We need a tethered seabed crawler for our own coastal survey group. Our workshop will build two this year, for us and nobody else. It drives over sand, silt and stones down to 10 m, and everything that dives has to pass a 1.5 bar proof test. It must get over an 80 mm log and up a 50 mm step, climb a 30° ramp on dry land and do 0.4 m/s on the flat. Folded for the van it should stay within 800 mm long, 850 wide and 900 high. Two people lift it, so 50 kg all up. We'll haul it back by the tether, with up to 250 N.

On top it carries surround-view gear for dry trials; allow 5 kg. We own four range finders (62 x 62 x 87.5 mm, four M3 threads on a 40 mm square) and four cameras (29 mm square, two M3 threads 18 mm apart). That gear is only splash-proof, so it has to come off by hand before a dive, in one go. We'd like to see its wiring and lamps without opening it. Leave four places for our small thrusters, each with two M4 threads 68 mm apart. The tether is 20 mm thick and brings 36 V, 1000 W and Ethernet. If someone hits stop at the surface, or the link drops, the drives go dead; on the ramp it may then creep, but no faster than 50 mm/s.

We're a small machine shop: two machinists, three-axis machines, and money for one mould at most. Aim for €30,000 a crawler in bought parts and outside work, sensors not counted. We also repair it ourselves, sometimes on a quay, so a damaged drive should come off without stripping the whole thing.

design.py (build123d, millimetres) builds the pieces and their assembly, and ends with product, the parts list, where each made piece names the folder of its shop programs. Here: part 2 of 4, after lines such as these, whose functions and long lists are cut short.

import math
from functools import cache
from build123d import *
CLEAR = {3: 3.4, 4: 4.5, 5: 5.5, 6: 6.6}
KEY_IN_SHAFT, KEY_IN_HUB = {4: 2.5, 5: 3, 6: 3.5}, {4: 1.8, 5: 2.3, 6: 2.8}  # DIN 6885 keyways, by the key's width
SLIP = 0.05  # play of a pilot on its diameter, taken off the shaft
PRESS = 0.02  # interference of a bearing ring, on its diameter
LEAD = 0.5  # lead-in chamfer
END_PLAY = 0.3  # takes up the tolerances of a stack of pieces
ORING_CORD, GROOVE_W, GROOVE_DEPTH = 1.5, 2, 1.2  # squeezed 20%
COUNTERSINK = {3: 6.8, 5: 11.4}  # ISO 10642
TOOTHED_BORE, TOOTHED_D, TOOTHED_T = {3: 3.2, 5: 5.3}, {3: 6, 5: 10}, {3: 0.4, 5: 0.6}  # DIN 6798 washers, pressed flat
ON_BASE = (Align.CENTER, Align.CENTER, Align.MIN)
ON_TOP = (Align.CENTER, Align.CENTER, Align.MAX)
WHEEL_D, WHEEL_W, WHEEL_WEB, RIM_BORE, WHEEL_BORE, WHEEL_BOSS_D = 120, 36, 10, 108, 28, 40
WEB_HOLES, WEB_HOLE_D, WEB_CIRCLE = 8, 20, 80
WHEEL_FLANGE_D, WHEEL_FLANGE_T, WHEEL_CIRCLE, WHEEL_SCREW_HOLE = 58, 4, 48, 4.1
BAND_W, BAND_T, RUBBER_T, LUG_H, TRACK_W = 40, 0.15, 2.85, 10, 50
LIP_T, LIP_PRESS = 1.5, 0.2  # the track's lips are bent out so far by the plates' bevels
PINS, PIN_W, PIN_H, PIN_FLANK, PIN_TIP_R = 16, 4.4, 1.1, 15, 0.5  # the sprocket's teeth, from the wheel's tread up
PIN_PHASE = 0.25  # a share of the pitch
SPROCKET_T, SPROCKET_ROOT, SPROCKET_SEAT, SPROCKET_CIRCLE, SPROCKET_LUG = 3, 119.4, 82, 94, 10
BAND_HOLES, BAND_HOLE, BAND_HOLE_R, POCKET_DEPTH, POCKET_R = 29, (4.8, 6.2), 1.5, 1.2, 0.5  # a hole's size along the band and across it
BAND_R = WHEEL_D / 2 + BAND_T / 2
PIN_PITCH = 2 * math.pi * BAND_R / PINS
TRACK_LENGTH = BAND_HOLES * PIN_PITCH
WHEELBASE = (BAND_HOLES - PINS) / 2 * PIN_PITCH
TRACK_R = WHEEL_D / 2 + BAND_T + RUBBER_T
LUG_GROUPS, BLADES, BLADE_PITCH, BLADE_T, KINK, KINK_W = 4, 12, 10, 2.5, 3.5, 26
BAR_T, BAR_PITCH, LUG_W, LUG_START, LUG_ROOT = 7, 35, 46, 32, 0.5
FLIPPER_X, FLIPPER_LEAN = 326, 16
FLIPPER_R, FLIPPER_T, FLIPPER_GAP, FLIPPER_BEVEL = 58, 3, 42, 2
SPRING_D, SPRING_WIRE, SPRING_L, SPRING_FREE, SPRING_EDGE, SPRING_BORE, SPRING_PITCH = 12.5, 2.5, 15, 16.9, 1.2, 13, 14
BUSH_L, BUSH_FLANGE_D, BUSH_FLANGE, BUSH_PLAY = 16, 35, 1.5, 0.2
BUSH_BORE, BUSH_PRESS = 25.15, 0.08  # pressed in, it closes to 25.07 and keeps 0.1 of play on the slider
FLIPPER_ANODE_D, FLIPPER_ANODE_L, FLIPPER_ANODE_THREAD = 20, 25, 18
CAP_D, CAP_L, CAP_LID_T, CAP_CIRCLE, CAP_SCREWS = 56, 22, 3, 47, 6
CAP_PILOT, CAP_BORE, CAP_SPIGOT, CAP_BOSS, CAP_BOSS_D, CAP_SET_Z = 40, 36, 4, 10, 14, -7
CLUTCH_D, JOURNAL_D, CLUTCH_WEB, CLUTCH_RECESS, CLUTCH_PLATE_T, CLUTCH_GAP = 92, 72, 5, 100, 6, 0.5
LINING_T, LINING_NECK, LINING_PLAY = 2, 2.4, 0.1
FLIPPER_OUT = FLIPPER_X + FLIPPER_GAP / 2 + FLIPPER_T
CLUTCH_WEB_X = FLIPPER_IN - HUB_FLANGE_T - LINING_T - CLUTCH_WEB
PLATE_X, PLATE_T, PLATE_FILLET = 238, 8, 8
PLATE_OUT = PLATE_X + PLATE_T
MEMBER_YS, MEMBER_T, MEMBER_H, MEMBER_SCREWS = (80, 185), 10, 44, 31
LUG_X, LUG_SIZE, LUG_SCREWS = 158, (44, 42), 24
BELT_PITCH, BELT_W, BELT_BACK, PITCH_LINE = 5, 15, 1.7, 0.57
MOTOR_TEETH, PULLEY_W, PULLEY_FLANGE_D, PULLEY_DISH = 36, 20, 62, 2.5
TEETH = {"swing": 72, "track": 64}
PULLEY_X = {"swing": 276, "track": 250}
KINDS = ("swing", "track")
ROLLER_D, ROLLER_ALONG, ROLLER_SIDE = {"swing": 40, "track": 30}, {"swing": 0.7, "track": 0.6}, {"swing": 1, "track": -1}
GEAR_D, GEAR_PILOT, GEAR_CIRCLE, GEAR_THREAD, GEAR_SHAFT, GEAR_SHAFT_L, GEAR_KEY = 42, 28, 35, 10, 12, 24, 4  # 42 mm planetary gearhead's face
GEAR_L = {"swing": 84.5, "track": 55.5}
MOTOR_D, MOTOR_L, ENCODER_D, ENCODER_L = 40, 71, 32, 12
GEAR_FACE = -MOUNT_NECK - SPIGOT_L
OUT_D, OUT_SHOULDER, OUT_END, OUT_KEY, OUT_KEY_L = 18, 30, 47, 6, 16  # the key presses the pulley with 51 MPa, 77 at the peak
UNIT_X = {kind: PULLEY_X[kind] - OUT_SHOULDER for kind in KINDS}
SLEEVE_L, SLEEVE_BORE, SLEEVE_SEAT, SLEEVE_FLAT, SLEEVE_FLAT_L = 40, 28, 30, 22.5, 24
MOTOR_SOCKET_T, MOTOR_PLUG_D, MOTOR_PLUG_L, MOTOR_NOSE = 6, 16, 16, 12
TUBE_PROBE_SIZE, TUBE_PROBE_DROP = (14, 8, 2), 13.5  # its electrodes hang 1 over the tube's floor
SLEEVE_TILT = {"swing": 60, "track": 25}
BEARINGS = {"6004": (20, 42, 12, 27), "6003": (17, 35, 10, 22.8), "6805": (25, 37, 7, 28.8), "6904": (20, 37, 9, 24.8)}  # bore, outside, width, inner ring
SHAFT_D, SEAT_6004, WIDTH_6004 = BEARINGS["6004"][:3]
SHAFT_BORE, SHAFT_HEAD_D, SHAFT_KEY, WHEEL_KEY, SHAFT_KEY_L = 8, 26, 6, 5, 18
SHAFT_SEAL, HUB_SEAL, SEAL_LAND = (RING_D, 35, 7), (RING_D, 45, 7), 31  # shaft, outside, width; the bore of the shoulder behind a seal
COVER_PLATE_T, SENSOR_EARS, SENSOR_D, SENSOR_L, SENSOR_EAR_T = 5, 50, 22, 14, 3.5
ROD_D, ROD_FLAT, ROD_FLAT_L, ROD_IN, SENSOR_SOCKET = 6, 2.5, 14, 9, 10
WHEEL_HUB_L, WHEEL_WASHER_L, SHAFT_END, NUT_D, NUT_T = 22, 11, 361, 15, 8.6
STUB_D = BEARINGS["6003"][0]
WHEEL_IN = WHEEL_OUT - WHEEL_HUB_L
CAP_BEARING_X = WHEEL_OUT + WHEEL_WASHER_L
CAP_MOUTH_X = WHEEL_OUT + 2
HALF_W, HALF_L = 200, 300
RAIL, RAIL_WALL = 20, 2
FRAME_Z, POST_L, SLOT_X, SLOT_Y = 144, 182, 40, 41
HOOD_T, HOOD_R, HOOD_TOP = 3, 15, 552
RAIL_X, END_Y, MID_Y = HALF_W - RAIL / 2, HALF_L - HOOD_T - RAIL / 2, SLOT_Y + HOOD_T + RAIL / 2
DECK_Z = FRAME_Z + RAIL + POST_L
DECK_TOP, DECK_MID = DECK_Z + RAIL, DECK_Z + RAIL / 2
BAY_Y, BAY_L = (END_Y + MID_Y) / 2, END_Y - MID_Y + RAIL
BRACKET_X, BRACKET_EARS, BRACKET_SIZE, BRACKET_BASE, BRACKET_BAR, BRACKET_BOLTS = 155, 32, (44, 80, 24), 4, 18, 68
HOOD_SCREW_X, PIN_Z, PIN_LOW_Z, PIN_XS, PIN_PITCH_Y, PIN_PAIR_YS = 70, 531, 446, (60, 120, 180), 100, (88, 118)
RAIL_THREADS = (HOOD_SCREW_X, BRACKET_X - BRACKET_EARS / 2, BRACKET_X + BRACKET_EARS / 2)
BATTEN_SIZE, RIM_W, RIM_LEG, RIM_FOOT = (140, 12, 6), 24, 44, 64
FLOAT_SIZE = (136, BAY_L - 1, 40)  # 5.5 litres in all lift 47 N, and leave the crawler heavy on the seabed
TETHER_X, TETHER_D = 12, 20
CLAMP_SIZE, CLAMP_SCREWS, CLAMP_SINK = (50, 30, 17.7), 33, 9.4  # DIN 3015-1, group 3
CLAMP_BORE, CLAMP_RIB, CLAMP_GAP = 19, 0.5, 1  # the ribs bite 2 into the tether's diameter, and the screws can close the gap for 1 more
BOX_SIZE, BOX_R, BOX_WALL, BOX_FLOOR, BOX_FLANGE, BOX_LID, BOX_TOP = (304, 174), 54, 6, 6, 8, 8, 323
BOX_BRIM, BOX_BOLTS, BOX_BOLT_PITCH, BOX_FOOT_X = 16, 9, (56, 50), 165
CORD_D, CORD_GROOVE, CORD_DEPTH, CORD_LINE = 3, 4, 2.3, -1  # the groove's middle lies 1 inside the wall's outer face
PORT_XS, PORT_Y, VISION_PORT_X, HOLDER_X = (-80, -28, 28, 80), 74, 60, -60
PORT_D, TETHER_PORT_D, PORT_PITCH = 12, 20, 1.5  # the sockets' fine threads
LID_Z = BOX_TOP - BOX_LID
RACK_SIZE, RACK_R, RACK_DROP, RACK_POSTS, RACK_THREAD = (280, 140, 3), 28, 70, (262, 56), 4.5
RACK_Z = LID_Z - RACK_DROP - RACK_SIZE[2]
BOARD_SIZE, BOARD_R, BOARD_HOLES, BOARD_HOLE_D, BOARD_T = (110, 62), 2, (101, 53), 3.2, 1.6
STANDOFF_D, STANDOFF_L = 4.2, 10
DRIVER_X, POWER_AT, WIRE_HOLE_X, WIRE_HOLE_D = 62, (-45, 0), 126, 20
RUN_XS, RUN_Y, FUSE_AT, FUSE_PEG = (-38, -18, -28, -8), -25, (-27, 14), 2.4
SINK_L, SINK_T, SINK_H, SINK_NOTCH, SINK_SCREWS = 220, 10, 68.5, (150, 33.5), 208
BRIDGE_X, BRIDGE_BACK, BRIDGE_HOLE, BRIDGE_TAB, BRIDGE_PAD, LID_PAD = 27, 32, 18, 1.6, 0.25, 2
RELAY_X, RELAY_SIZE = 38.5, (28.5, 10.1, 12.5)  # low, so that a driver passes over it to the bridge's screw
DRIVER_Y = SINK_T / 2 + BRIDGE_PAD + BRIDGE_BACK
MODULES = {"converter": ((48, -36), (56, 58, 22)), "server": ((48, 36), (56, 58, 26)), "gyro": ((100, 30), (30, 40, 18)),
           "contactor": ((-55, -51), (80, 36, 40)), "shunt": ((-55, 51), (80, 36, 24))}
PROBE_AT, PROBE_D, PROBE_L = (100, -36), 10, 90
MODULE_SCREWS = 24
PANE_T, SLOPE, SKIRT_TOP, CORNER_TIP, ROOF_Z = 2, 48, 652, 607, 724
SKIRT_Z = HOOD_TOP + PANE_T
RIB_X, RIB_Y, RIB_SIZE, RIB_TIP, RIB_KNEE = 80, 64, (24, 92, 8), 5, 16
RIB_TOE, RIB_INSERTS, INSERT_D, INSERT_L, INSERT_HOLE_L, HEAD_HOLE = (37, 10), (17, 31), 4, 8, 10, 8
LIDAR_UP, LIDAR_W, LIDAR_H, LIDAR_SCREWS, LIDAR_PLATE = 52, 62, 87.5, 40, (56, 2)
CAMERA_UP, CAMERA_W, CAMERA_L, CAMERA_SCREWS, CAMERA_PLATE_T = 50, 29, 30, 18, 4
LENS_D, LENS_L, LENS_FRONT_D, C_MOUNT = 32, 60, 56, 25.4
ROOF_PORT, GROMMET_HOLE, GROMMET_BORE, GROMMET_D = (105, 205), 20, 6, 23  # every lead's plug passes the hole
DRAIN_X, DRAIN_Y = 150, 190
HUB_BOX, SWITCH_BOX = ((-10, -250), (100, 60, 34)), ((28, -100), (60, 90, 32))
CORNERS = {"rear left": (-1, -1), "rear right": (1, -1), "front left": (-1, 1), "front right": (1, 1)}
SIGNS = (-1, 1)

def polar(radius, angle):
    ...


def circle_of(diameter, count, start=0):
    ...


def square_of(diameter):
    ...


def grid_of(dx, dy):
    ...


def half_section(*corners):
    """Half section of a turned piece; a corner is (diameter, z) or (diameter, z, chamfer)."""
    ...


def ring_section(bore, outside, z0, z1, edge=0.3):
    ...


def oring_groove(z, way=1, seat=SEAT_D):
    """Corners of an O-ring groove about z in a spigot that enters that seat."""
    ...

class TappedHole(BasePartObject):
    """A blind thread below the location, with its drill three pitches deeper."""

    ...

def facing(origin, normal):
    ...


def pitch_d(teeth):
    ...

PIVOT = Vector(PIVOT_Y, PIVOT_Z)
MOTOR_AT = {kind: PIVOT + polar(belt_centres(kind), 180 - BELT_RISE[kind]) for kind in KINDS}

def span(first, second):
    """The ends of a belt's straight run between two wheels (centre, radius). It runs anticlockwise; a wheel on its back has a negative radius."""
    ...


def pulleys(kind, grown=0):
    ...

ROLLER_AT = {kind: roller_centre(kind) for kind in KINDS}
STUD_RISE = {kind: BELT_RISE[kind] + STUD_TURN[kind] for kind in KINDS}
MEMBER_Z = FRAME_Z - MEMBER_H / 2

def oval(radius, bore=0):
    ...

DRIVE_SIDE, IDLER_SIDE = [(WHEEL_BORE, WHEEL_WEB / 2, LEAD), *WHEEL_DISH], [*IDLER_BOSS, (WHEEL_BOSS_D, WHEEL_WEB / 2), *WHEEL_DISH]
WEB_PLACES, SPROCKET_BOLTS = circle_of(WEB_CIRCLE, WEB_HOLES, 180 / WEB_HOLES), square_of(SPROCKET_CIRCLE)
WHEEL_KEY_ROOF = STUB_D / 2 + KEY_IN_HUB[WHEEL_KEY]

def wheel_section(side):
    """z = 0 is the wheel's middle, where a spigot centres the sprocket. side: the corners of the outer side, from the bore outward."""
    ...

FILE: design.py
def wheel(side):
    """One of a wheel's two like halves, which clamp the sprocket. The band lies on narrow lands, which squeeze sand aside into the grooves."""
    with BuildPart() as disc:
        revolve(wheel_section(side), Axis.Z)
        with Locations(WEB_PLACES):
            Hole(WEB_HOLE_D / 2)
        with Locations(SPROCKET_BOLTS):
            Hole(WHEEL_SCREW_HOLE / 2)
    return disc.part


def make_drive_wheel():
    with BuildPart() as disc:
        add(wheel(DRIVE_SIDE))
        with Locations(square_of(WHEEL_CIRCLE)):
            Hole(WHEEL_SCREW_HOLE / 2)
    return disc.part


def make_idler_wheel():
    return wheel(IDLER_SIDE)


def make_sprocket():
    """Its teeth stand in the band's holes, and bear on their straight edges; its root lies under the wheel's lands."""
    foot = PIN_W + 2 * math.tan(math.radians(PIN_FLANK))
    with BuildPart() as ring:
        with BuildSketch() as outline:
            Circle(SPROCKET_ROOT / 2)
            with PolarLocations(WHEEL_D / 2 - 1, PINS, 360 * PIN_PHASE / PINS):
                Trapezoid(foot, PIN_H + 1, 90 - PIN_FLANK, rotation=-90, align=(Align.CENTER, Align.MIN))
            fillet([corner for corner in outline.vertices() if Vector(corner).length > WHEEL_D / 2], PIN_TIP_R)
            Circle(RIM_BORE / 2, mode=Mode.SUBTRACT)
            with PolarLocations(0, len(SPROCKET_BOLTS), 45):
                Rectangle(RIM_BORE / 2 + 1, SPROCKET_LUG, align=(Align.MIN, Align.CENTER))
            Circle(SPROCKET_SEAT / 2, mode=Mode.SUBTRACT)
        extrude(amount=SPROCKET_T / 2, both=True)
        with Locations(SPROCKET_BOLTS):
            Hole(WHEEL_SCREW_HOLE / 2)
    return ring.part


def make_wheel_hub():
    """Keyed on the track shaft, and clamped by its nut; z = 0 is the middle of the wheel."""
    back, face, end = WHEEL_IN - FLIPPER_X, -WHEEL_WEB / 2, WHEEL_WEB / 2
    with BuildPart() as hub:
        revolve(half_section((STUB_D, back, LEAD), (WHEEL_BORE, back, LEAD), (WHEEL_BORE, face - WHEEL_FLANGE_T), (WHEEL_FLANGE_D, face - WHEEL_FLANGE_T, LEAD),
                             (WHEEL_FLANGE_D, face, LEAD), (WHEEL_BORE - SLIP, face), (WHEEL_BORE - SLIP, end, LEAD), (STUB_D, end, LEAD)), Axis.Z)
        Box(WHEEL_KEY_ROOF, WHEEL_KEY, 2 * WHEEL_HUB_L, align=(Align.MIN, Align.CENTER, Align.CENTER), mode=Mode.SUBTRACT)  # DIN 6885
        with Locations(square_of(WHEEL_CIRCLE)):
            Hole(4 / 2)
    return hub.part


def along_track(run, radius):
    """A place at that run along the band: x points out of the track, y along it."""
    half, run = TRACK_LENGTH / 2, run % TRACK_LENGTH
    side = Pos(WHEELBASE) * Rot(0, 0, 180) if run >= half else Pos()
    run %= half
    return side * Pos(min(run, WHEELBASE)) * Rot(0, 0, math.degrees(max(run - WHEELBASE, 0) / BAND_R) - 90) * Pos(radius)


PIN_HOLES = [along_track((k + PIN_PHASE) * PIN_PITCH, WHEEL_D / 2) * Rot(0, 90, 0) for k in range(BAND_HOLES)]


def pocket():
    """A tooth's room: the hole in the band, and the pocket over it in the rubber. z = 0 is the band's inner face."""
    with BuildPart() as room:
        with BuildSketch(Plane.XY.offset(-LEAD)):
            RectangleRounded(*BAND_HOLE[::-1], BAND_HOLE_R)
        extrude(amount=POCKET_DEPTH + LEAD)
        fillet(room.edges().group_by(Axis.Z)[-1], POCKET_R)
    return room.part


def make_steel_band():
    room = pocket()
    with BuildPart() as band:
        extrude(oval(WHEEL_D / 2 + BAND_T, WHEEL_D / 2), BAND_W / 2, both=True)
        with Locations(PIN_HOLES):
            add(room, mode=Mode.SUBTRACT)
    return band.part


def blade(way):
    """A thin lug, kinked in the middle, as seen from outside the track."""
    line = [(0, -LUG_W / 2), (0, -KINK_W / 2), (way * KINK, 0), (0, KINK_W / 2), (0, LUG_W / 2)]
    with BuildPart() as lug:
        with BuildSketch(Plane.YZ.offset(-LUG_ROOT)):
            Polygon(*[(u + BLADE_T / 2, v) for u, v in line], *[(u - BLADE_T / 2, v) for u, v in line[::-1]], align=None)
        extrude(amount=LUG_H + LUG_ROOT)
    return lug.part


@cache
def make_track():
    """Rubber on the steel band, with a thin lip on each edge that wipes the plate's bevel. Each hole of the band has a shallow pocket
    over it, under 1.8 of rubber, which a stone can press in only as far as the tooth or the guide block behind it.
    """
    inside, lip, face = WHEEL_D / 2, TRACK_W / 2 - LIP_T, FLIPPER_GAP / 2 + FLIPPER_T - LIP_PRESS
    edge = [(inside + BAND_T, BAND_W / 2), (inside, BAND_W / 2), (inside, lip), (FLIPPER_R - FLIPPER_BEVEL + face - lip, lip),
            (FLIPPER_R - FLIPPER_BEVEL, face), (FLIPPER_R - FLIPPER_BEVEL, TRACK_W / 2), (TRACK_R, TRACK_W / 2)]
    group, room = TRACK_LENGTH / LUG_GROUPS, pocket()
    starts = [LUG_START + k * group for k in range(LUG_GROUPS)]
    with BuildPart() as track:
        with BuildSketch(Plane.YZ) as section:
            Polygon(*edge, *[(r, -z) for r, z in edge[::-1]], align=None)
        extrude(amount=WHEELBASE)
        revolve(section.sketch, Axis.Z, 180)
        add(Pos(WHEELBASE) * Rot(0, 0, 180) * track.part)
        with Locations(PIN_HOLES):
            add(room, mode=Mode.SUBTRACT)
        for way in SIGNS:  # the kink turns round in the middle of each group
            with Locations([along_track(s + way * (k + 0.5) * BLADE_PITCH + way * KINK / 4, TRACK_R) for s in starts for k in range(BLADES // 2)]):
                add(blade(-way))
        with Locations([along_track(s + group / 2 + way * BAR_PITCH / 2, TRACK_R - LUG_ROOT) for s in starts for way in SIGNS]):
            Box(LUG_H + LUG_ROOT - 0.1, BAR_T, LUG_W, align=(Align.MIN, Align.CENTER, Align.CENTER))
    return track.part


def make_hub_cap():
    """Holds the flipper's outer bearing, a 6003, and its seal; z = 0 lies on the outer plate."""
    (_, seat, width, _), (_, seal, seal_w) = BEARINGS["6003"], SHAFT_SEAL
    mouth, floor = CAP_MOUTH_X - FLIPPER_OUT, CAP_BEARING_X - END_PLAY - FLIPPER_OUT
    with BuildPart() as cap:
        revolve(half_section((seal, mouth, LEAD), (CAP_PILOT - SLIP, mouth, LEAD), (CAP_PILOT - SLIP, 0), (CAP_D, 0), (CAP_D, CAP_L, 0.3),
                             (CAP_BORE, CAP_L, 0.8), (CAP_BORE, floor + width + 2), (seat, floor + width + 1), (seat, floor), (SEAL_LAND, floor),
                             (SEAL_LAND, mouth + seal_w), (seal, mouth + seal_w)), Axis.Z)
        with Locations(circle_of(CAP_CIRCLE, CAP_SCREWS)):
            Hole(CLEAR[3] / 2)
    return cap.part


def make_cap_lid():
    """Closes the cap, and turns the potentiometer's rod."""
    with BuildPart() as lid:
        revolve(half_section((0, 0), (ROD_D, 0), (ROD_D, -CAP_BOSS, LEAD), (CAP_BOSS_D, -CAP_BOSS, LEAD), (CAP_BOSS_D, -CAP_SPIGOT),
                             (CAP_BORE - SLIP, -CAP_SPIGOT, 0.3), *oring_groove(-CAP_SPIGOT / 2, seat=CAP_BORE),
                             (CAP_BORE - SLIP, 0), (CAP_D, 0, 0.3), (CAP_D, CAP_LID_T, 0.3), (0, CAP_LID_T)), Axis.Z)
        with Locations((0, 0, CAP_LID_T)), Locations(circle_of(CAP_CIRCLE, CAP_SCREWS)):
            CounterSinkHole(CLEAR[3] / 2, COUNTERSINK[3] / 2, counter_sink_angle=90)
        with Locations(facing((CAP_BOSS_D / 2, 0, CAP_SET_Z), (1, 0, 0))):
            Hole(3 / 2, CAP_BOSS_D / 2)
    return lid.part


# ================================================================ electronics box
def box_outline(outside, inside=None):
    """The box's plan, grown by outside; with inside, a ring."""
    with BuildSketch() as plan:
        for grown, mode in ((outside, Mode.ADD), (inside, Mode.SUBTRACT)):
            if grown is not None:
                RectangleRounded(BOX_SIZE[0] + 2 * grown, BOX_SIZE[1] + 2 * grown, BOX_R + grown, mode=mode)
    return plan.sketch


BOX_CORNER = Vector(BOX_SIZE[0] / 2 - BOX_R, BOX_SIZE[1] / 2 - BOX_R) + polar(BOX_R + BOX_BOLTS, 45)
LID_BOLTS = [*grid_of(BOX_BOLT_PITCH[0], BOX_SIZE[1] + 2 * BOX_BOLTS), *grid_of(3 * BOX_BOLT_PITCH[0], BOX_SIZE[1] + 2 * BOX_BOLTS),
             *grid_of(2 * BOX_CORNER.X, 2 * BOX_CORNER.Y), *grid_of(BOX_SIZE[0] + 2 * BOX_BOLTS, BOX_BOLT_PITCH[1])]
WALL_Z = FRAME_Z + BOX_FLOOR
WALL_H = LID_Z - BOX_FLANGE - WALL_Z
PORT_HOLES = [Pos(x, sy * PORT_Y) * Rot(0, 0, 90 * sy) for sy in SIGNS for x in PORT_XS]


def make_box_floor():
    with BuildPart() as floor:
        with BuildSketch():
            RectangleRounded(2 * (BOX_FOOT_X + 9), BOX_SIZE[1] + 16, 10)
        extrude(amount=BOX_FLOOR)
        with Locations(grid_of(2 * BOX_FOOT_X, 2 * MEMBER_YS[0])):
            Hole(CLEAR[5] / 2)
    return floor.part


def make_box_wall():
    with BuildPart() as wall:
        extrude(box_outline(0, -BOX_WALL), WALL_H)
    return wall.part


def make_box_flange():
    """The O-ring lies in its top face, stretched 1.4% round the groove's inner flank."""
    with BuildPart() as flange:
        extrude(box_outline(BOX_BRIM, -BOX_WALL), BOX_FLANGE)
        extrude(Pos(0, 0, BOX_FLANGE) * box_outline(CORD_LINE + CORD_GROOVE / 2, CORD_LINE - CORD_GROOVE / 2), -CORD_DEPTH, mode=Mode.SUBTRACT)
        with Locations(LID_BOLTS):
            Hole(CLEAR[5] / 2)
    return flange.part


def make_box_lid():
    """Carries the rack and every socket, so that all the electronics lift out with it."""
    with BuildPart() as lid:
        extrude(box_outline(BOX_BRIM), BOX_LID)
        with Locations(LID_BOLTS):
            Hole(CLEAR[5] / 2)
        Hole(TETHER_PORT_D / 2)  # M20 x 1.5, tether
        with Locations(*PORT_HOLES, (VISION_PORT_X, 0), (HOLDER_X, 0)):
            Hole(PORT_D / 2)  # M12 x 1.5: motors, potentiometers, vision unit and the blanking plug's holder
        with Locations([at * Rot(180, 0, 0) for at in grid_of(*RACK_POSTS)]):
            TappedHole(3, RACK_THREAD)
    return lid.part


DRIVER_PLACES = [Pos(sx * DRIVER_X, sy * DRIVER_Y) * Rot(0, 0, 90 + 90 * sy) for sx, sy in CORNERS.values()]
STANDOFF_HOLES = [board * at for board in (*DRIVER_PLACES, Pos(*POWER_AT)) for at in grid_of(*BOARD_HOLES)]
MODULE_HOLES = [Pos(x, y + s * MODULE_SCREWS / 2) for (x, y), _ in MODULES.values() for s in SIGNS] + [Pos(*PROBE_AT)]


def make_rack():
    with BuildPart() as rack:
        with BuildSketch():
            RectangleRounded(*RACK_SIZE[:2], RACK_R)
        extrude(amount=RACK_SIZE[2])
        with Locations(STANDOFF_HOLES):
            Hole(STANDOFF_D / 2)  # press-in standoffs
        with Locations(grid_of(*RACK_POSTS) + MODULE_HOLES):
            Hole(CLEAR[3] / 2)
        with GridLocations(SINK_SCREWS, 0, 2, 1):
            Hole(CLEAR[4] / 2)
        with GridLocations(2 * WIRE_HOLE_X, 0, 2, 1):
            Hole(WIRE_HOLE_D / 2)  # wires to the underside
    return rack.part


BRIDGE_Z = STANDOFF_L + BOARD_T + BRIDGE_HOLE - RACK_SIZE[2]


def make_heat_bar():
    """Stands between the driver boards, and leads the heat of the eight bridges up into the lid. Its foot is at y = 0."""
    with BuildPart() as bar:
        with BuildSketch() as outline:
            Rectangle(SINK_L, SINK_H, align=(Align.CENTER, Align.MIN))
            with Locations((0, SINK_H)):
                Rectangle(*SINK_NOTCH, align=(Align.CENTER, Align.MAX), mode=Mode.SUBTRACT)  # for the wires of tether and vision unit
            fillet(outline.vertices().group_by(Axis.Y)[1], 5)
        extrude(amount=SINK_T / 2, both=True)
        with Locations([(s * DRIVER_X + t * BRIDGE_X, BRIDGE_Z) for s, t in CORNERS.values()]):
            Hole(3 / 2)
        with Locations([facing((s * SINK_SCREWS / 2, 0, 0), (0, -1, 0)) for s in SIGNS]):
            TappedHole(4)
    return bar.part


def bare_board():
    with BuildPart() as board:
        with BuildSketch():
            RectangleRounded(*BOARD_SIZE, BOARD_R)
        extrude(amount=BOARD_T)
        with Locations(grid_of(*BOARD_HOLES)):
            Hole(BOARD_HOLE_D / 2)
    return board.part


def make_driver_board():
    return bare_board()


def make_power_board():
    with BuildPart() as board:
        add(bare_board())
        with Locations(FUSE_AT):
            Hole(FUSE_PEG / 2)  # for the peg of the main fuse's holder
    return board.part


# ================================================================ covers; the origin lies on the frame's deck, in the middle of a bay
HOOD_H, HOOD_L, HOOD_W = HOOD_TOP - DECK_Z, HALF_L - SLOT_Y, HALF_W - SLOT_X
PILOT, PASSAGE = 1.8, 2.4  # for ST2.2 screws
RIB_SCREWS = [*((RIB_X, HALF_L - PANE_T - at) for at in RIB_INSERTS), *((HALF_W - PANE_T - at, RIB_Y) for at in RIB_INSERTS)]
THUMB_SCREW = RIB_SCREWS[1]  # a hand reaches it through the slot; the other three hold the canopy's floor, and their heads lie in holes of the hood
FLOOR_RIB_SCREWS = [at for at in RIB_SCREWS if at != THUMB_SCREW]
HOOD_HOLES = [  # place, outward direction, diameter
    *(((x, way * HOOD_L / 2, RAIL / 2), (0, way, 0), CLEAR[4]) for way, xs in ((1, RAIL_THREADS), (-1, RAIL_THREADS[-1:])) for x in xs),
    *(((x, HOOD_L / 2, PIN_Z - DECK_Z), (0, 1, 0), PASSAGE) for x in PIN_XS),
    *(((x, y - BAY_Y, HOOD_H), (0, 0, 1), CLEAR[3] if (x, y) == THUMB_SCREW else HEAD_HOLE) for x, y in RIB_SCREWS)]
SIDE_PINS = {hand: [(-PIN_PITCH_Y, PIN_Z), (0, PIN_Z), *((y, z) for y in ys for z in (PIN_Z, PIN_LOW_Z))]
             for hand, ys in ((1, [PIN_PITCH_Y]), (-1, PIN_PAIR_YS))}  # toward the vehicle's end, on a hood and on a mirrored one
RIM_PINS = sorted({*SIDE_PINS[1], *SIDE_PINS[-1]})


def arch(length, z0, z1, radius, plane):
    with BuildSketch(plane) as outline:
        with Locations((0, z0)):
            Rectangle(length, z1 - z0, align=(Align.CENTER, Align.MIN))
        fillet(outline.vertices().group_by(Axis.Y)[-1], radius)
    return outline.sketch


def make_hood():
    """Front right and rear left: a strip bent into an arch, open toward the slot. Its x is the vehicle's."""
    inboard = Plane.YZ.offset(SLOT_X)
    with BuildPart() as hood:
        extrude(arch(HOOD_L, 0, HOOD_H, HOOD_R, inboard), HOOD_W)
        extrude(arch(HOOD_L - 2 * HOOD_T, 0, HOOD_H - HOOD_T, HOOD_R - HOOD_T, inboard), HOOD_W, mode=Mode.SUBTRACT)
        for at, out, d in HOOD_HOLES:
            with Locations(facing(at, out)):
                Hole(d / 2, HOOD_T)
    return hood.part


def make_mirrored_hood():
    with BuildPart() as hood:
        add(mirror(make_hood(), Plane.YZ, mode=Mode.PRIVATE))
    return hood.part


HOOD_INSIDE = HOOD_L - 2 * HOOD_T, HOOD_TOP - HOOD_T - DECK_TOP, HOOD_R - HOOD_T  # length, height over the deck, radius


def cover_side(hand):
    """Comes off as a hatch, for the float and the screws of the deck."""
    length, height, radius = HOOD_INSIDE
    with BuildPart() as side:
        extrude(arch(length - 2 * END_PLAY, 0, height - END_PLAY, radius, Plane.XY), HOOD_T)
        with Locations([(hand * y, z - DECK_TOP) for y, z in SIDE_PINS[hand]]):
            Hole(PASSAGE / 2)
    return side.part


def make_cover_side():
    return cover_side(1)


def make_mirrored_cover_side():
    return cover_side(-1)


def make_cover_rim():
    """Cemented into the hood, behind the cover's side, whose screws it takes. Turned over, it serves a mirrored hood."""
    length, height, radius = HOOD_INSIDE
    with BuildPart() as rim:
        extrude(arch(length, RIM_FOOT, height, radius, Plane.XY), BATTEN_SIZE[2])
        extrude(Pos((RIM_W - RIM_LEG) / 2) * arch(length - RIM_W - RIM_LEG, 0, height - RIM_W, radius, Plane.XY), BATTEN_SIZE[2], mode=Mode.SUBTRACT)
        with Locations([(y, z - DECK_TOP) for y, z in RIM_PINS]):
            Hole(PILOT / 2)
    return rim.part


def make_batten():
    """Stiffens the hood's outer end under the canopy."""
    with BuildPart() as batten:
        Box(*BATTEN_SIZE, align=ON_BASE)
        with Locations([(x - PIN_XS[1], 0) for x in PIN_XS]):
            Hole(PILOT / 2)
    return batten.part


def make_float():
    """Lies on the cross rails; a thicker or thinner slab trims the crawler."""
    with BuildPart() as block:
        Box(*FLOAT_SIZE, align=ON_BASE)
        with GridLocations(0, BAY_L - RAIL, 1, 2):
            Hole(CLEAR[4] / 2)
    return block.part


def make_thruster_bracket():
    width, length, height = BRACKET_SIZE
    half = [(BRACKET_BAR / 2, -length / 2), (width / 2, -8), (width / 2, 8), (BRACKET_BAR / 2, length / 2)]
    with BuildPart() as bracket:
        with BuildSketch():
            Polygon(*half, *[(-x, -y) for x, y in half], align=None)
        extrude(amount=BRACKET_BASE)
        Box(BRACKET_BAR, length, height, align=ON_BASE)
        with GridLocations(BRACKET_EARS, 0, 2, 1):
            Hole(CLEAR[4] / 2)
        with Locations((0, 0, height)), GridLocations(0, BRACKET_BOLTS, 1, 2):
            TappedHole(4)
    return bracket.part


# ================================================================ canopy: mitred panes
def pane_plane(sx, sy, z, slope):
    """The outer face of a pane that rises from the body's outline toward (sx, sy): z points out, y up the slope."""
    out, tilt = Vector(sx, sy).normalized(), polar(1, slope)
    return Plane((sx * HALF_W, sy * HALF_L, z), (-out.Y, out.X, 0), out * tilt.Y + Vector(0, 0, tilt.X))


def wall_plane(sx, sy):
    return pane_plane(sx, sy, SKIRT_Z, 90)


def slope_plane(sx, sy):
    return pane_plane(sx, sy, CORNER_TIP if sx and sy else SKIRT_TOP, SLOPE)


ROOF, SILL = Plane.XY.offset(ROOF_Z), Plane.XY.offset(SKIRT_Z)
ROUND = [(0, 1), (1, 1), (1, 0), (1, -1), (0, -1), (-1, -1), (-1, 0), (-1, 1)]
PANES = {  # each pane's plane, and the planes that it meets all round
    "end wall": (wall_plane(0, 1), [SILL, wall_plane(1, 0), slope_plane(1, 1), slope_plane(0, 1), slope_plane(-1, 1), wall_plane(-1, 0)]),
    "side wall": (wall_plane(1, 0), [SILL, wall_plane(0, -1), slope_plane(1, -1), slope_plane(1, 0), slope_plane(1, 1), wall_plane(0, 1)]),
    "end slope": (slope_plane(0, 1), [wall_plane(0, 1), slope_plane(1, 1), ROOF, slope_plane(-1, 1)]),
    "side slope": (slope_plane(1, 0), [wall_plane(1, 0), slope_plane(1, -1), ROOF, slope_plane(1, 1)]),
    "corner": (slope_plane(1, 1), [wall_plane(0, 1), wall_plane(1, 0), slope_plane(1, 0), ROOF, slope_plane(0, 1)]),
    "roof": (ROOF, [slope_plane(*way) for way in ROUND]),
}
ROOF_PORTS = [Pos(sx * ROOF_PORT[0], sy * ROOF_PORT[1]) for sx, sy in ROUND]


def pane_outline(name, depth):
    """A pane's corners at that depth under its outer face, where it meets its neighbours in a mitre."""
    own, around = PANES[name]
    corners = []
    for three in zip([own] * len(around), around, around[1:] + around[:1]):
        (a, b, c), offsets = (p.z_dir for p in three), [p.origin.dot(p.z_dir) - depth * (p is not SILL) for p in three]
        point = (b.cross(c) * offsets[0] + c.cross(a) * offsets[1] + a.cross(b) * offsets[2]) / a.dot(b.cross(c))
        corners.append(tuple(own.to_local_coords(point))[:2])
    return corners


def pane(name, holes=(), d=CLEAR[3]):
    with BuildPart() as sheet:
        for depth in (0, PANE_T):
            with BuildSketch(Plane.XY.offset(-depth)):
                Polygon(*pane_outline(name, depth), align=None)
        loft(ruled=True)
        if holes:
            with Locations(holes):
                Hole(d / 2)
    return sheet.part


LIDAR_HOLES = [Pos(0, LIDAR_UP) * at for at in grid_of(LIDAR_SCREWS, LIDAR_SCREWS)]
CAMERA_HOLES = [Pos(0, CAMERA_UP + s * CAMERA_SCREWS / 2) for s in SIGNS]
FLOOR_BOX_SCREWS = [Pos(x, y + s * MODULE_SCREWS / 2) for (x, y), _ in (HUB_BOX, SWITCH_BOX) for s in SIGNS]

FLOOR_SCREWS = [at for x, y in RIB_SCREWS for at in grid_of(2 * x, 2 * y)] + FLOOR_BOX_SCREWS


def make_end_wall():
    return pane("end wall")


def make_side_wall():
    return pane("side wall")


def make_end_slope():
    return pane("end slope", LIDAR_HOLES)


def make_side_slope():
    return pane("side slope", LIDAR_HOLES)


def make_corner_facet():
    return pane("corner", CAMERA_HOLES)


def make_roof():
    return pane("roof", ROOF_PORTS, GROMMET_HOLE)


FLOOR_PORTS = [Pos(VISION_PORT_X, 0), *(Pos(s * DRAIN_X, 0) for s in SIGNS), *(Pos(0, s * DRAIN_Y) for s in SIGNS)]


def make_canopy_floor():
    """Four open holes over the slots let rain out and air in."""
    with BuildPart() as floor:
        Box(2 * HALF_W, 2 * HALF_L, PANE_T, align=ON_BASE)
        with Locations(FLOOR_SCREWS):
            Hole(CLEAR[3] / 2)
        with Locations(FLOOR_PORTS):
            Hole(GROMMET_HOLE / 2)
    return floor.part


RIB_HOLES = [facing((at, 0, 0), (0, -1, 0)) for at in RIB_INSERTS]


def make_rib():
    """A gusset inside the skirt, with two brass inserts in its foot."""
    depth, height, thick = RIB_SIZE
    with BuildPart() as rib:
        with BuildSketch() as outline:
            Polygon((0, 0), (RIB_TOE[0], 0), RIB_TOE, (depth, RIB_KNEE), (RIB_TIP, height), (0, height), align=None)
            fillet(outline.vertices().group_by(Axis.Y)[2], 5)
        extrude(amount=thick / 2, both=True)
        with Locations(RIB_HOLES):
            Hole(INSERT_D / 2, INSERT_HOLE_L)
    return rib.part


def make_lidar_plate():
    with BuildPart() as plate:
        with BuildSketch():
            RectangleRounded(LIDAR_PLATE[0], LIDAR_PLATE[0], 4)
        extrude(amount=LIDAR_PLATE[1])
        with Locations(grid_of(LIDAR_SCREWS, LIDAR_SCREWS)):
            Hole(CLEAR[3] / 2)
    return plate.part


def make_camera_plate():
    with BuildPart() as plate:
        with BuildSketch():
            RectangleRounded(CAMERA_W, CAMERA_L, 2)
        extrude(amount=CAMERA_PLATE_T)
        with GridLocations(0, CAMERA_SCREWS, 1, 2):
            Hole(CLEAR[3] / 2)
    return plate.part


# ================================================================ bought parts, to their catalogue sizes
def hexagon(across_flats, z=0):
    with BuildSketch(Plane.XY.offset(z)) as outline:
        RegularPolygon(across_flats / 2, 6, major_radius=False)
    return outline.sketch


@cache
def screw(standard, d, length):
    """ISO 4762 cap, ISO 7380 button, ISO 10642 countersunk and ISO 4026 set screws."""
    head, height, key = {"ISO4762": ({3: 5.5, 4: 7, 5: 8.5, 6: 10}[d], d, {3: 2.5, 4: 3, 5: 4, 6: 5}[d]),
                         "ISO7380": ({3: 5.7, 4: 7.6, 5: 9.5, 6: 10.5}[d], 0.55 * d, {3: 2, 4: 2.5, 5: 3, 6: 4}[d]),
                         "ISO10642": (2.24 * d, 0, (d + 1) / 2), "ISO4026": (d, 0, d / 2)}[standard]
    top = {"ISO4762": [(d, 0), (head, 0), (head, height, d / 10)], "ISO10642": [(d, (d - head) / 2), (head, 0)], "ISO4026": [(d, 0)],
           "ISO7380": [(d, 0), (head, 0), (head, 0.15 * height), (0.8 * head, 0.65 * height), (0.5 * head, height)]}[standard]
    with BuildPart() as part:
        revolve(half_section((0, -length), (d, -length, 0.12 * d), *top, (0, height)), Axis.Z)
        extrude(hexagon(key, height), -0.45 * d, mode=Mode.SUBTRACT)
    return part.part


def make_tapping_screw():
    with BuildPart() as part:
        revolve(half_section((0, -9.5), (0.4, -9.5), (2.2, -7.7), (2.2, 0), (4.2, 0), (4.2, 1), (2.8, 1.8), (0, 1.8)), Axis.Z)
    return part.part


def make_thumb_screw():
    """DIN 464, M3 x 12."""
    with BuildPart() as part:
        revolve(half_section((0, -12), (3, -12, 0.36), (3, 0), (6, 0), (6, 5), (12, 5, 0.3), (12, 7.5, 0.3), (0, 7.5)), Axis.Z)
    return part.part


def make_rib_insert():
    with BuildPart() as insert:
        Cylinder(INSERT_D / 2, INSERT_L, align=ON_TOP)
        Hole(3 / 2)
    return insert.part


def make_lid_nut():
    """ISO 4032, M5."""
    with BuildPart() as part:
        extrude(hexagon(8), 4.7)
        revolve(half_section((5, 0), (9.3, 0, 0.65), (9.3, 4.7, 0.65), (5, 4.7)), Axis.Z, mode=Mode.INTERSECT)
    return part.part


def toothed_washer(d):
    return bush(TOOTHED_BORE[d], TOOTHED_D[d], TOOTHED_T[d])


def make_sprocket_nut():
    """ISO 10511, M4."""
    with BuildPart() as part:
        extrude(hexagon(7), 3.2)
        revolve(half_section((4, 0), (8.1, 0, 0.5), (8.1, 3.2, 0.5), (4, 3.2)), Axis.Z, mode=Mode.INTERSECT)
        revolve(half_section((4, 3.2), (6.6, 3.2), (6.6, 5, 0.5), (4, 5)), Axis.Z)
    return part.part


def make_flipper_anode():
    with BuildPart() as anode:
        Cylinder(FLIPPER_ANODE_D / 2, FLIPPER_ANODE_L, align=ON_TOP)
        TappedHole(5, FLIPPER_ANODE_THREAD)
    return anode.part


def make_lock_nut():
    """Slotted bearing nut with a nylon ring."""
    with BuildPart() as part:
        revolve(half_section((NUT_D, 0), (24, 0, 1.5), (24, NUT_T, 1.5), (NUT_D, NUT_T)), Axis.Z)
        with PolarLocations(24 / 2, 4):
            Box(3.6, 4, NUT_T, align=ON_BASE, mode=Mode.SUBTRACT)
    return part.part


@cache
def bush(bore, outside, length):
    with BuildPart() as part:
        Cylinder(outside / 2, length, align=ON_BASE)
        Hole(bore / 2)
    return part.part


@cache
def bearing(size):
    """Inner and outer ring."""
    bore, outside, width, middle = BEARINGS[size]
    with BuildPart() as outer:
        revolve(half_section((middle + 0.2, 0), (outside, 0, 0.3), (outside, width, 0.3), (middle + 0.2, width)), Axis.Z)
    return bush(bore, middle, width), outer.part


def make_oring(bore):
    with BuildPart() as ring:
        Torus((bore + ORING_CORD) / 2, ORING_CORD / 2)
    return ring.part


def make_lid_oring():
    """As it lies in its groove, before the lid squeezes it by 23%."""
    flank = CORD_LINE - CORD_GROOVE / 2
    with BuildPart() as ring:
        extrude(box_outline(flank + CORD_D, flank), CORD_D)
        fillet(ring.edges().filter_by(Plane.XY), CORD_D / 2 - 0.1)
    return ring.part


@cache
def lip_seal(shaft, outside, width):
    """Its back lies at z = 0. Both lips face the sea: the outer one keeps the silt off, and grease fills the room between them."""
    case = outside - 3
    lips = [corner for z in (width - 3, 1) for corner in ((case, z + 1), (shaft + 3, z + 1), (shaft + 1, z + 2.2), (shaft, z + 2.2), (shaft, z + 1.6),
                                                          (shaft + 2.4, z), (case, z))]
    with BuildPart() as seal:
        revolve(half_section((case, 0), (outside + 0.2, 0, 0.3), (outside + 0.2, width), (case, width), *lips), Axis.Z)
    return seal.part


@cache
def key(width, length):
    """DIN 6885 A, lying along z with its underside at x = 0."""
    with BuildPart() as part:
        with BuildSketch(Plane.YZ):
            SlotOverall(length, width, rotation=90)
        extrude(amount=width)
    return part.part


def make_pulley_key():
    """DIN 6885 AB, with its square end at z = 0."""
    with BuildPart() as part:
        add(key(OUT_KEY, 2 * OUT_KEY_L))
        split(bisect_by=Plane.XY, keep=Keep.BOTTOM)
    return part.part


def make_gearmotor(kind):
    """Gearhead, motor and encoder; z = 0 is the gearhead's face."""
    motor = -GEAR_L[kind]
    encoder = motor - MOTOR_L
    with BuildPart() as case:
        revolve(half_section(
            (0, -10), (GEAR_SHAFT + 0.1, -10), (GEAR_SHAFT + 0.1, 2), (GEAR_PILOT - SLIP, 2, 0.3), (GEAR_PILOT - SLIP, 0), (GEAR_D, 0, 0.5),
            (GEAR_D, motor, 0.5), (MOTOR_D, motor), (MOTOR_D, encoder, 1), (ENCODER_D, encoder), (ENCODER_D, encoder - ENCODER_L, 1),
            (0, encoder - ENCODER_L)), Axis.Z)
        with Locations(square_of(GEAR_CIRCLE)):
            TappedHole(4, GEAR_THREAD)
    return case.part


def make_gearmotor_shaft():
    with BuildPart() as shaft:
        revolve(half_section((0, -9.9), (GEAR_SHAFT - 0.02, -9.9), (GEAR_SHAFT - 0.02, GEAR_SHAFT_L, LEAD), (0, GEAR_SHAFT_L)), Axis.Z)
        with Locations((GEAR_SHAFT / 2 - KEY_IN_SHAFT[GEAR_KEY], 0, 13)):
            add(key(GEAR_KEY - 0.02, 16))
    return shaft.part


def toothed_rim(teeth):
    radius = pitch_d(teeth) / 2 - PITCH_LINE
    with BuildSketch() as rim:
        Circle(radius)
        with PolarLocations(radius - 0.6, teeth):
            Circle(1.55, mode=Mode.SUBTRACT)
    return rim.sketch


def keyed_bore(bore, width):
    with BuildSketch() as hole:
        Circle(bore / 2)
        Rectangle(bore / 2 + KEY_IN_HUB[width], width, align=(Align.MIN, Align.CENTER))
    return hole.sketch


def make_motor_pulley():
    with BuildPart() as pulley:
        extrude(toothed_rim(MOTOR_TEETH), PULLEY_W)
        with Locations((0, 0, 0), (0, 0, PULLEY_W - 1.5)):
            Cylinder(PULLEY_FLANGE_D / 2, 1.5, align=ON_BASE)
        with Locations((0, 0, PULLEY_W)):
            Hole(42 / 2, PULLEY_DISH)
        with Locations(circle_of(33, 6, 30)):
            Hole(5 / 2)
        extrude(keyed_bore(OUT_D, OUT_KEY), PULLEY_W, mode=Mode.SUBTRACT)
    return pulley.part


def make_track_pulley():
    with BuildPart() as pulley:
        extrude(toothed_rim(TEETH["track"]), PULLEY_W)
        revolve(half_section((36, 7), (86, 7), (86, PULLEY_W), (36, PULLEY_W)), Axis.Z, mode=Mode.SUBTRACT)
        extrude(keyed_bore(SHAFT_D, SHAFT_KEY), PULLEY_W, mode=Mode.SUBTRACT)
    return pulley.part


def make_swing_pulley():
    """Its web lies between the clutch's linings."""
    web, bore = CLUTCH_WEB_X - PULLEY_X["swing"], JOURNAL_D + 2 * LINING_T
    with BuildPart() as pulley:
        extrude(toothed_rim(TEETH["swing"]), PULLEY_W)
        Cylinder(pitch_d(TEETH["swing"]) / 2 + 2.5, 1.5, align=ON_BASE)
        Hole(CLUTCH_RECESS / 2)
        revolve(half_section((bore, web, 0.3), (CLUTCH_RECESS, web), (CLUTCH_RECESS, web + CLUTCH_WEB), (bore, web + CLUTCH_WEB, 0.3)), Axis.Z)
    return pulley.part


def belt_outline(kind, grown):
    wheels = pulleys(kind, grown)
    wheels.insert(2 if ROLLER_SIDE[kind] > 0 else 1, (ROLLER_AT[kind], grown - BELT_BACK - ROLLER_D[kind] / 2))
    runs = [span(a, b) for a, b in zip(wheels, wheels[1:] + wheels[:1])]
    with BuildSketch() as outline:
        with BuildLine():
            for (start, end), (after, _) in zip(runs, runs[1:] + runs[:1]):
                Line(start, end)
                TangentArc(end, after, tangent=end - start)
        make_face()
    return outline.sketch


def make_belt(kind):
    with BuildPart() as belt:
        extrude(belt_outline(kind, BELT_BACK), BELT_W / 2, both=True)
        extrude(belt_outline(kind, 0), BELT_W / 2, both=True, mode=Mode.SUBTRACT)
    return belt.part


def make_idler_spring():
    """The room that its coils fill, as fitted; its chamfered ends clear the round corners of the slider's slot."""
    bore = SPRING_D - 2 * SPRING_WIRE
    with BuildPart() as part:
        revolve(half_section((bore, 0), (SPRING_D, 0, SPRING_EDGE), (SPRING_D, SPRING_L, SPRING_EDGE), (bore, SPRING_L)), Axis.Z)
    return part.part


def make_idler_bush():
    with BuildPart() as part:
        revolve(half_section((BUSH_BORE, BUSH_FLANGE), (BUSH_BORE, BUSH_FLANGE - BUSH_L), (WHEEL_BORE + BUSH_PRESS, BUSH_FLANGE - BUSH_L, 0.3),
                             (WHEEL_BORE + BUSH_PRESS, 0), (BUSH_FLANGE_D, 0), (BUSH_FLANGE_D, BUSH_FLANGE)), Axis.Z)
    return part.part


def make_potentiometer():
    """z = 0 is its mounting face, which has a groove for an O-ring."""
    with BuildPart() as case:
        Cylinder(SENSOR_D / 2, SENSOR_L, align=ON_TOP)
        with BuildSketch():
            SlotCenterToCenter(SENSOR_EARS, 10)
        extrude(amount=-SENSOR_EAR_T)
        Hole(10.1 / 2, SENSOR_SOCKET + 1.1)
        revolve(ring_section(PORT_D + 1.4, PORT_D + 5.6, -FACE_GROOVE, 1, 0), Axis.Z, mode=Mode.SUBTRACT)
        with Locations(circle_of(SENSOR_EARS, 2)):
            Hole(CLEAR[3] / 2)
    return case.part


def make_potentiometer_rotor():
    with BuildPart() as rotor:
        with Locations((0, 0, -0.1)):
            Cylinder(10 / 2, SENSOR_SOCKET + 0.9, align=ON_TOP)
        with BuildSketch():
            Circle(ROD_D / 2)
            with Locations((ROD_FLAT, 0)):
                Rectangle(ROD_D, ROD_D, align=(Align.MIN, Align.CENTER), mode=Mode.SUBTRACT)
        extrude(amount=-SENSOR_SOCKET, mode=Mode.SUBTRACT)
    return rotor.part


SOCKETS = {PORT_D: (19, 8, 14, 18, 34), TETHER_PORT_D: (28, 12, 24, 30, 56)}  # thread: hexagon, its height, nose, plug, its length
FACE_GROOVE = 1.15
ELBOW_Z, ELBOW_L, BLANK_L = 15, 26, 22


def make_socket(thread):
    """Wet-mate bulkhead socket with a face O-ring; its nose has a keying flat."""
    flats, height, nose, _, _ = SOCKETS[thread]
    with BuildPart() as socket:
        extrude(hexagon(flats), height)
        revolve(ring_section(thread + 1.4, thread + 5.6, -1, FACE_GROOVE, 0), Axis.Z, mode=Mode.SUBTRACT)
        Cylinder(thread / 2, 12, align=ON_TOP)
        extrude(socket_nose(nose, height), 10)
    return socket.part


def socket_nose(d, z):
    with BuildSketch(Plane.XY.offset(z)) as outline:
        Circle(d / 2)
        with Locations((d / 2 - 1, 0)):
            Rectangle(d, d, align=(Align.MIN, Align.CENTER), mode=Mode.SUBTRACT)
    return outline.sketch


def make_plug(thread, length=None):
    _, height, nose, d, with_cable = SOCKETS[thread]
    length = length or with_cable
    with BuildPart() as plug:
        revolve(half_section((0, height), (d, height), (d, height + 0.6 * length), (0.72 * d, height + length), (0, height + length)), Axis.Z)
        extrude(socket_nose(nose, height), 10, mode=Mode.SUBTRACT)
    return plug.part


def make_angled_plug():
    """Its cable leaves along x."""
    _, height, nose, d, _ = SOCKETS[PORT_D]
    with BuildPart() as plug:
        revolve(half_section((0, height), (d, height), (d, 2 * ELBOW_Z - height, 1), (0, 2 * ELBOW_Z - height)), Axis.Z)
        with Locations(facing((0, 0, ELBOW_Z), (1, 0, 0))):
            Cone(6, 4.5, ELBOW_L, align=ON_BASE)
        extrude(socket_nose(nose, height), 10, mode=Mode.SUBTRACT)
    return plug.part


def make_motor_socket():
    """Its body is pressed into the sleeve's mouth; its nose has a keying flat."""
    with BuildPart() as socket:
        revolve(half_section((0, 0), (SLEEVE_SEAT + 0.08, 0, LEAD), (SLEEVE_SEAT + 0.08, MOTOR_SOCKET_T), (0, MOTOR_SOCKET_T)), Axis.Z)
        extrude(socket_nose(MOTOR_NOSE, MOTOR_SOCKET_T), 10)
    return socket.part


def make_motor_plug():
    with BuildPart() as plug:
        revolve(half_section((0, MOTOR_SOCKET_T), (MOTOR_PLUG_D, MOTOR_SOCKET_T), (MOTOR_PLUG_D, MOTOR_SOCKET_T + MOTOR_PLUG_L, 1),
                             (0, MOTOR_SOCKET_T + MOTOR_PLUG_L)), Axis.Z)
        extrude(socket_nose(MOTOR_NOSE - PRESS, MOTOR_SOCKET_T), 10, mode=Mode.SUBTRACT)
    return plug.part


def make_clamp_half():
    """Half of a ribbed DIN 3015 clamp; z = 0 is the tether's axis."""
    with BuildPart() as half:
        with BuildSketch(Plane.XY.offset(CLAMP_GAP / 2)):
            RectangleRounded(*CLAMP_SIZE[:2], 4)
        extrude(amount=CLAMP_SIZE[2])
        with Locations(Plane.XZ):
            Hole(CLAMP_BORE / 2 - CLAMP_RIB)
        with Locations([Plane.XZ.offset(k * CLAMP_SIZE[1] / 4) for k in range(-2, 3)]):
            Cylinder(CLAMP_BORE / 2, CLAMP_SIZE[1] / 6, mode=Mode.SUBTRACT)
        with Locations((0, 0, CLAMP_GAP / 2 + CLAMP_SIZE[2])), GridLocations(CLAMP_SCREWS, 0, 2, 1):
            CounterBoreHole(7 / 2, 11 / 2, CLAMP_SINK)
    return half.part


def make_leak_probe():
    """Hangs under the rack, with its two electrodes just over the box's floor."""
    with BuildPart() as probe:
        Cylinder(PROBE_D / 2, PROBE_L - 6, align=ON_BASE)
        with GridLocations(PROBE_D / 2, 0, 2, 1):
            Cylinder(1, PROBE_L, align=ON_BASE)
        with Locations(Rot(180, 0, 0)):
            TappedHole(3, 7)
    return probe.part


def make_tube_probe():
    """Stuck on the encoder's end, with its electrodes at -x."""
    with BuildPart() as probe:
        Box(*TUBE_PROBE_SIZE, align=ON_TOP)
    return probe.part


def make_relay():
    with BuildPart() as relay:
        Box(*RELAY_SIZE, align=ON_BASE)
    return relay.part


def make_rack_post():
    with BuildPart() as post:
        extrude(hexagon(5.5), -RACK_DROP)
        Cylinder(3 / 2, 4, align=ON_BASE)
        with Locations(facing((0, 0, -RACK_DROP), (0, 0, -1))):
            TappedHole(3)
    return post.part


def make_bridge():
    """TO-220-11, upright on the board, with its tab's back at y = 0."""
    with BuildPart() as chip:
        back = (Align.CENTER, Align.MAX, Align.MIN)
        with Locations((0, 0, 3.5)):
            Box(20.2, 5, 10.7, align=back)
            Box(20.2, BRIDGE_TAB, 17.5, align=back)
        with Locations((0, -4.2, 0)):
            Box(18, 0.6, 4, align=back)
        with Locations(Plane.XZ), Locations((0, BRIDGE_HOLE)):
            Hole(3.7 / 2)
    return chip.part


def make_bridge_pad():
    """Insulates the bridge's tab, which lies at the supply's minus, from the box."""
    with BuildPart() as pad:
        with Locations((0, -5)):
            Box(22, 19, BRIDGE_PAD, align=ON_BASE)
        Hole(3.1 / 2)
    return pad.part


def make_lid_pad():
    with BuildPart() as pad:
        Box((SINK_L - SINK_NOTCH[0]) / 2, SINK_T, LID_PAD, align=ON_BASE)
    return pad.part


def make_module(size):
    """A cased unit with two M3 threads in its base."""
    with BuildPart() as case:
        with BuildSketch():
            RectangleRounded(*size[:2], 3)
        extrude(amount=size[2])
        with Locations([facing((0, s * MODULE_SCREWS / 2, 0), (0, 0, -1)) for s in SIGNS]):
            TappedHole(3, 7)
    return case.part


LIDAR_GLAND = facing((0, LIDAR_W / 2 + 8, 13), (0, 1, 0))


def make_lidar():
    """Scanning range finder: finned base, conical window, pillar behind it and a notched top."""
    base, window = 42, 75
    with BuildPart() as lidar:
        with BuildSketch() as plan:
            Rectangle(LIDAR_W, LIDAR_W)
            chamfer(plan.vertices(), 3)
        extrude(amount=base)
        chamfer(lidar.edges().group_by(Axis.Z)[-1], 2)
        with PolarLocations(LIDAR_W / 2, 4), GridLocations(0, 7, 1, 7):
            Box(5, 3.5, 18, align=ON_BASE, mode=Mode.SUBTRACT)
        revolve(half_section((0, base), (45, base), (51, window), (0, window)), Axis.Z)
        with Locations((0, 21, base)):
            Box(20, 12, window - base, align=ON_BASE)
        with BuildSketch(Plane.XY.offset(window)):
            RectangleRounded(56, 56, 6)
        extrude(amount=LIDAR_H - window)
        chamfer(lidar.edges().group_by(Axis.Z)[-1], 2)
        with Locations((0, 0, LIDAR_H)):
            with Locations(grid_of(50, 50)):
                Hole(6.5, 6)
            Box(32, 32, 0.6, align=ON_TOP, mode=Mode.SUBTRACT)
        with Locations(LIDAR_GLAND):
            Cylinder(5.5, 14, align=ON_TOP)
        with Locations([at * Rot(180, 0, 0) for at in grid_of(LIDAR_SCREWS, LIDAR_SCREWS)]):
            TappedHole(3, 6)
    return lidar.part


def make_camera():
    """Looks along z; its base is the -y side."""
    with BuildPart() as camera:
        Box(CAMERA_W, CAMERA_W, CAMERA_L)
        chamfer(camera.edges().filter_by(Axis.Z), 1.5)
        with Locations((0, 0, CAMERA_L / 2)):
            Cylinder(14, 6, align=ON_BASE)
            with Locations((0, 0, 6)):
                Hole(C_MOUNT / 2, 5)  # C-mount, 1"-32
        with Locations((0, -4, -CAMERA_L / 2)):
            Box(12, 4, 6, align=ON_BASE, mode=Mode.SUBTRACT)  # USB socket
        with Locations((7, 7, -CAMERA_L / 2)):
            Cylinder(4.5, 5, align=ON_TOP)
        with Locations([facing((0, -CAMERA_W / 2, s * CAMERA_SCREWS / 2), (0, -1, 0)) for s in SIGNS]):
            TappedHole(3, 5)
    return camera.part


def make_lens():
    """Fisheye with iris and focus rings; z = 0 is its flange."""
    front = LENS_L - 6
    with BuildPart() as lens:
        revolve(half_section(
            (0, -4), (C_MOUNT, -4), (C_MOUNT, 0), (LENS_D - 2, 0), (LENS_D - 2, 6), (LENS_D + 1, 6), (LENS_D + 1, 11), (LENS_D - 1, 11), (LENS_D - 1, 14),
            (LENS_D + 1, 14), (LENS_D + 1, 24), (LENS_D - 2, 24), (LENS_D - 2, 27), (LENS_D, 27), (LENS_D, front - 17), (LENS_FRONT_D, front - 10),
            (LENS_FRONT_D, front, 1.5), (46, front), (46, front - 2), (0, front - 2)), Axis.Z)
        with BuildSketch(Plane.XZ):
            with BuildLine():
                RadiusArc((21, front - 2), (0, LENS_L), -32)
                Polyline((0, LENS_L), (0, front - 2), (21, front - 2))
            make_face()
        revolve(axis=Axis.Z)
        with Locations(facing((0, LENS_D / 2, 19), (0, 1, 0))):
            Cylinder(2, 5, align=ON_BASE)
    return lens.part


def make_camera_plug():
    with BuildPart() as plug:
        Box(12 + PRESS, 4 + PRESS, 6, align=ON_BASE)
        Box(15, 8, 22, align=ON_TOP)
        Cylinder(3.5, 32, align=ON_TOP)
    return plug.part


def make_grommet():
    """Slit on one side, so that it goes round a lead that has its plugs."""
    under = -PANE_T - 1.5
    with BuildPart() as grommet:
        revolve(half_section((GROMMET_BORE, 1.5), (GROMMET_D, 1.5), (GROMMET_D, 0), (GROMMET_HOLE, 0), (GROMMET_HOLE, -PANE_T), (GROMMET_D, -PANE_T),
                             (GROMMET_D, under), (GROMMET_BORE, under)), Axis.Z, 359)
    return grommet.part


# ================================================================ places
FLIP, UP, DOWN = Rot(180, 0, 0), Vector(0, 0, 1), Vector(0, 0, -1)


def up(z):
    return Pos(0, 0, z)


def axis_at(sx, sy, point):
    """On the centre plane at a corner's (y, z): z points outboard, x up."""
    return Plane((0, sy * point.X, point.Y), (0, 0, 1), (sx, 0, 0)).location


def toward(sx, sy, point, angle):
    """As axis_at, with x leaning from the vertical toward the vehicle's end."""
    return axis_at(sx, sy, point) * Rot(0, 0, -sx * sy * angle)


def stations(x):
    """At that station on each corner: x points toward the vehicle's end, y up."""
    return [Plane((sx * x, 0, 0), (0, sy, 0), (sy, 0, 0)).location for sx, sy in CORNERS.values()]


PIVOTS = [axis_at(*c, PIVOT) for c in CORNERS.values()]
ARMS = [toward(*c, PIVOT, FLIPPER_LEAN) for c in CORNERS.values()]
FLIPPERS = [arm * up(FLIPPER_X) for arm in ARMS]
AXLES = [flipper * Pos(WHEELBASE) for flipper in FLIPPERS]
IDLERS = [axle * Rot(0, 0, 180 / PINS) for axle in AXLES]
UNITS = {kind: [axis_at(*c, MOTOR_AT[kind]) * up(UNIT_X[kind]) for c in CORNERS.values()] for kind in KINDS}
MOUNTS = {"swing": UNITS["swing"], "track": [unit * Rot(0, 0, 45) for unit in UNITS["track"]]}
ALL_UNITS, ALL_MOUNTS = UNITS["swing"] + UNITS["track"], MOUNTS["swing"] + MOUNTS["track"]
TUBE_PROBES = [unit * Pos(-TUBE_PROBE_DROP, 0, GEAR_FACE - GEAR_L[kind] - MOTOR_L - ENCODER_L) for kind in KINDS for unit in UNITS[kind]]
STUDS = {kind: [toward(*c, ROLLER_AT[kind], STUD_RISE[kind] - 90) * up(PLATE_OUT) for c in CORNERS.values()] for kind in KINDS}
SLEEVES = [toward(1, sy, MOTOR_AT[kind], 90 - SLEEVE_TILT[kind]) for kind in KINDS for sy in SIGNS]
SLEEVE_MOUTHS = [sleeve * turn * up(SLEEVE_L / 2) for sleeve in SLEEVES for turn in (FLIP, Pos())]
SLEEVE_PORTS = [sleeve * Pos(SLEEVE_FLAT) * Rot(0, 90, 0) for sleeve in SLEEVES]
LID_PORTS = [up(BOX_TOP) * at for at in PORT_HOLES]
STRAIGHT_PORTS = [*SLEEVE_PORTS, Pos(VISION_PORT_X, 0, BOX_TOP)]
HOLDER = Pos(HOLDER_X, 0, BOX_TOP)
PORTS = [*STRAIGHT_PORTS, *LID_PORTS, HOLDER]
DRIVERS = [up(RACK_Z + STANDOFF_L) * place for place in DRIVER_PLACES]
POWER = Pos(*POWER_AT, RACK_Z + RACK_SIZE[2] - STANDOFF_L) * FLIP
BRIDGES = [board * Pos(s * BRIDGE_X, BRIDGE_BACK, BOARD_T) for board in DRIVERS for s in SIGNS]
SIDES = [Plane((sx * (HALF_W - HOOD_T), sy * BAY_Y, DECK_TOP), (0, sx, 0), (sx, 0, 0)).location for sx, sy in CORNERS.values()]
HANDS = [sx * sy for sx, sy in CORNERS.values()]
BRACKETS = [Plane((sx * BRACKET_X, sy * HALF_L, DECK_MID), (-sy, 0, 0), (0, sy, 0)).location for sx, sy in CORNERS.values()]
SLOPES = [slope_plane(*way).location for way in ((0, -1), (0, 1), (-1, 0), (1, 0))]
FACETS = [slope_plane(*c).location for c in CORNERS.values()]
LIDARS = [slope * Pos(0, LIDAR_UP) for slope in SLOPES]
CAMERAS = [facet * Pos(0, CAMERA_UP, CAMERA_PLATE_T + CAMERA_W / 2) * Rot(90, 0, 0) for facet in FACETS]
CAMERA_PLUGS = [camera * Pos(0, -4, -CAMERA_L / 2) for camera in CAMERAS]
RIBS = [Plane(at, inward, Vector(inward).cross(Axis.Z.direction)).location for sx, sy in CORNERS.values()
        for at, inward in (((sx * RIB_X, sy * (HALF_L - PANE_T), SKIRT_Z), (0, -sy, 0)), ((sx * (HALF_W - PANE_T), sy * RIB_Y, SKIRT_Z), (-sx, 0, 0)))]
CLAMP = Pos(TETHER_X, -END_Y, DECK_TOP + CLAMP_SIZE[2] + CLAMP_GAP / 2)
MEMBERS = [[Pos(0, s * y, MEMBER_Z) * Rot(0, 0, 90 + 90 * s) * Rot(90, 0, 0) for s in SIGNS] for y in MEMBER_YS]  # inner and outer; z points to the vehicle's end
CLEATS = [Plane((sx * PLATE_X, sy * (MEMBER_YS[1] - MEMBER_T / 2), MEMBER_Z), (-sx, 0, 0), (0, 0, sx * sy)).location for sx, sy in CORNERS.values()]
FRAME_BOLTS = [(RAIL_X, MEMBER_YS[0]), *((LUG_X + s * LUG_SCREWS / 2, END_Y) for s in SIGNS)]
CLAMP_BOLTS = [CLAMP * Pos(s * CLAMP_SCREWS / 2) for s in SIGNS]
BAY_ENDS = (END_Y, MID_Y)
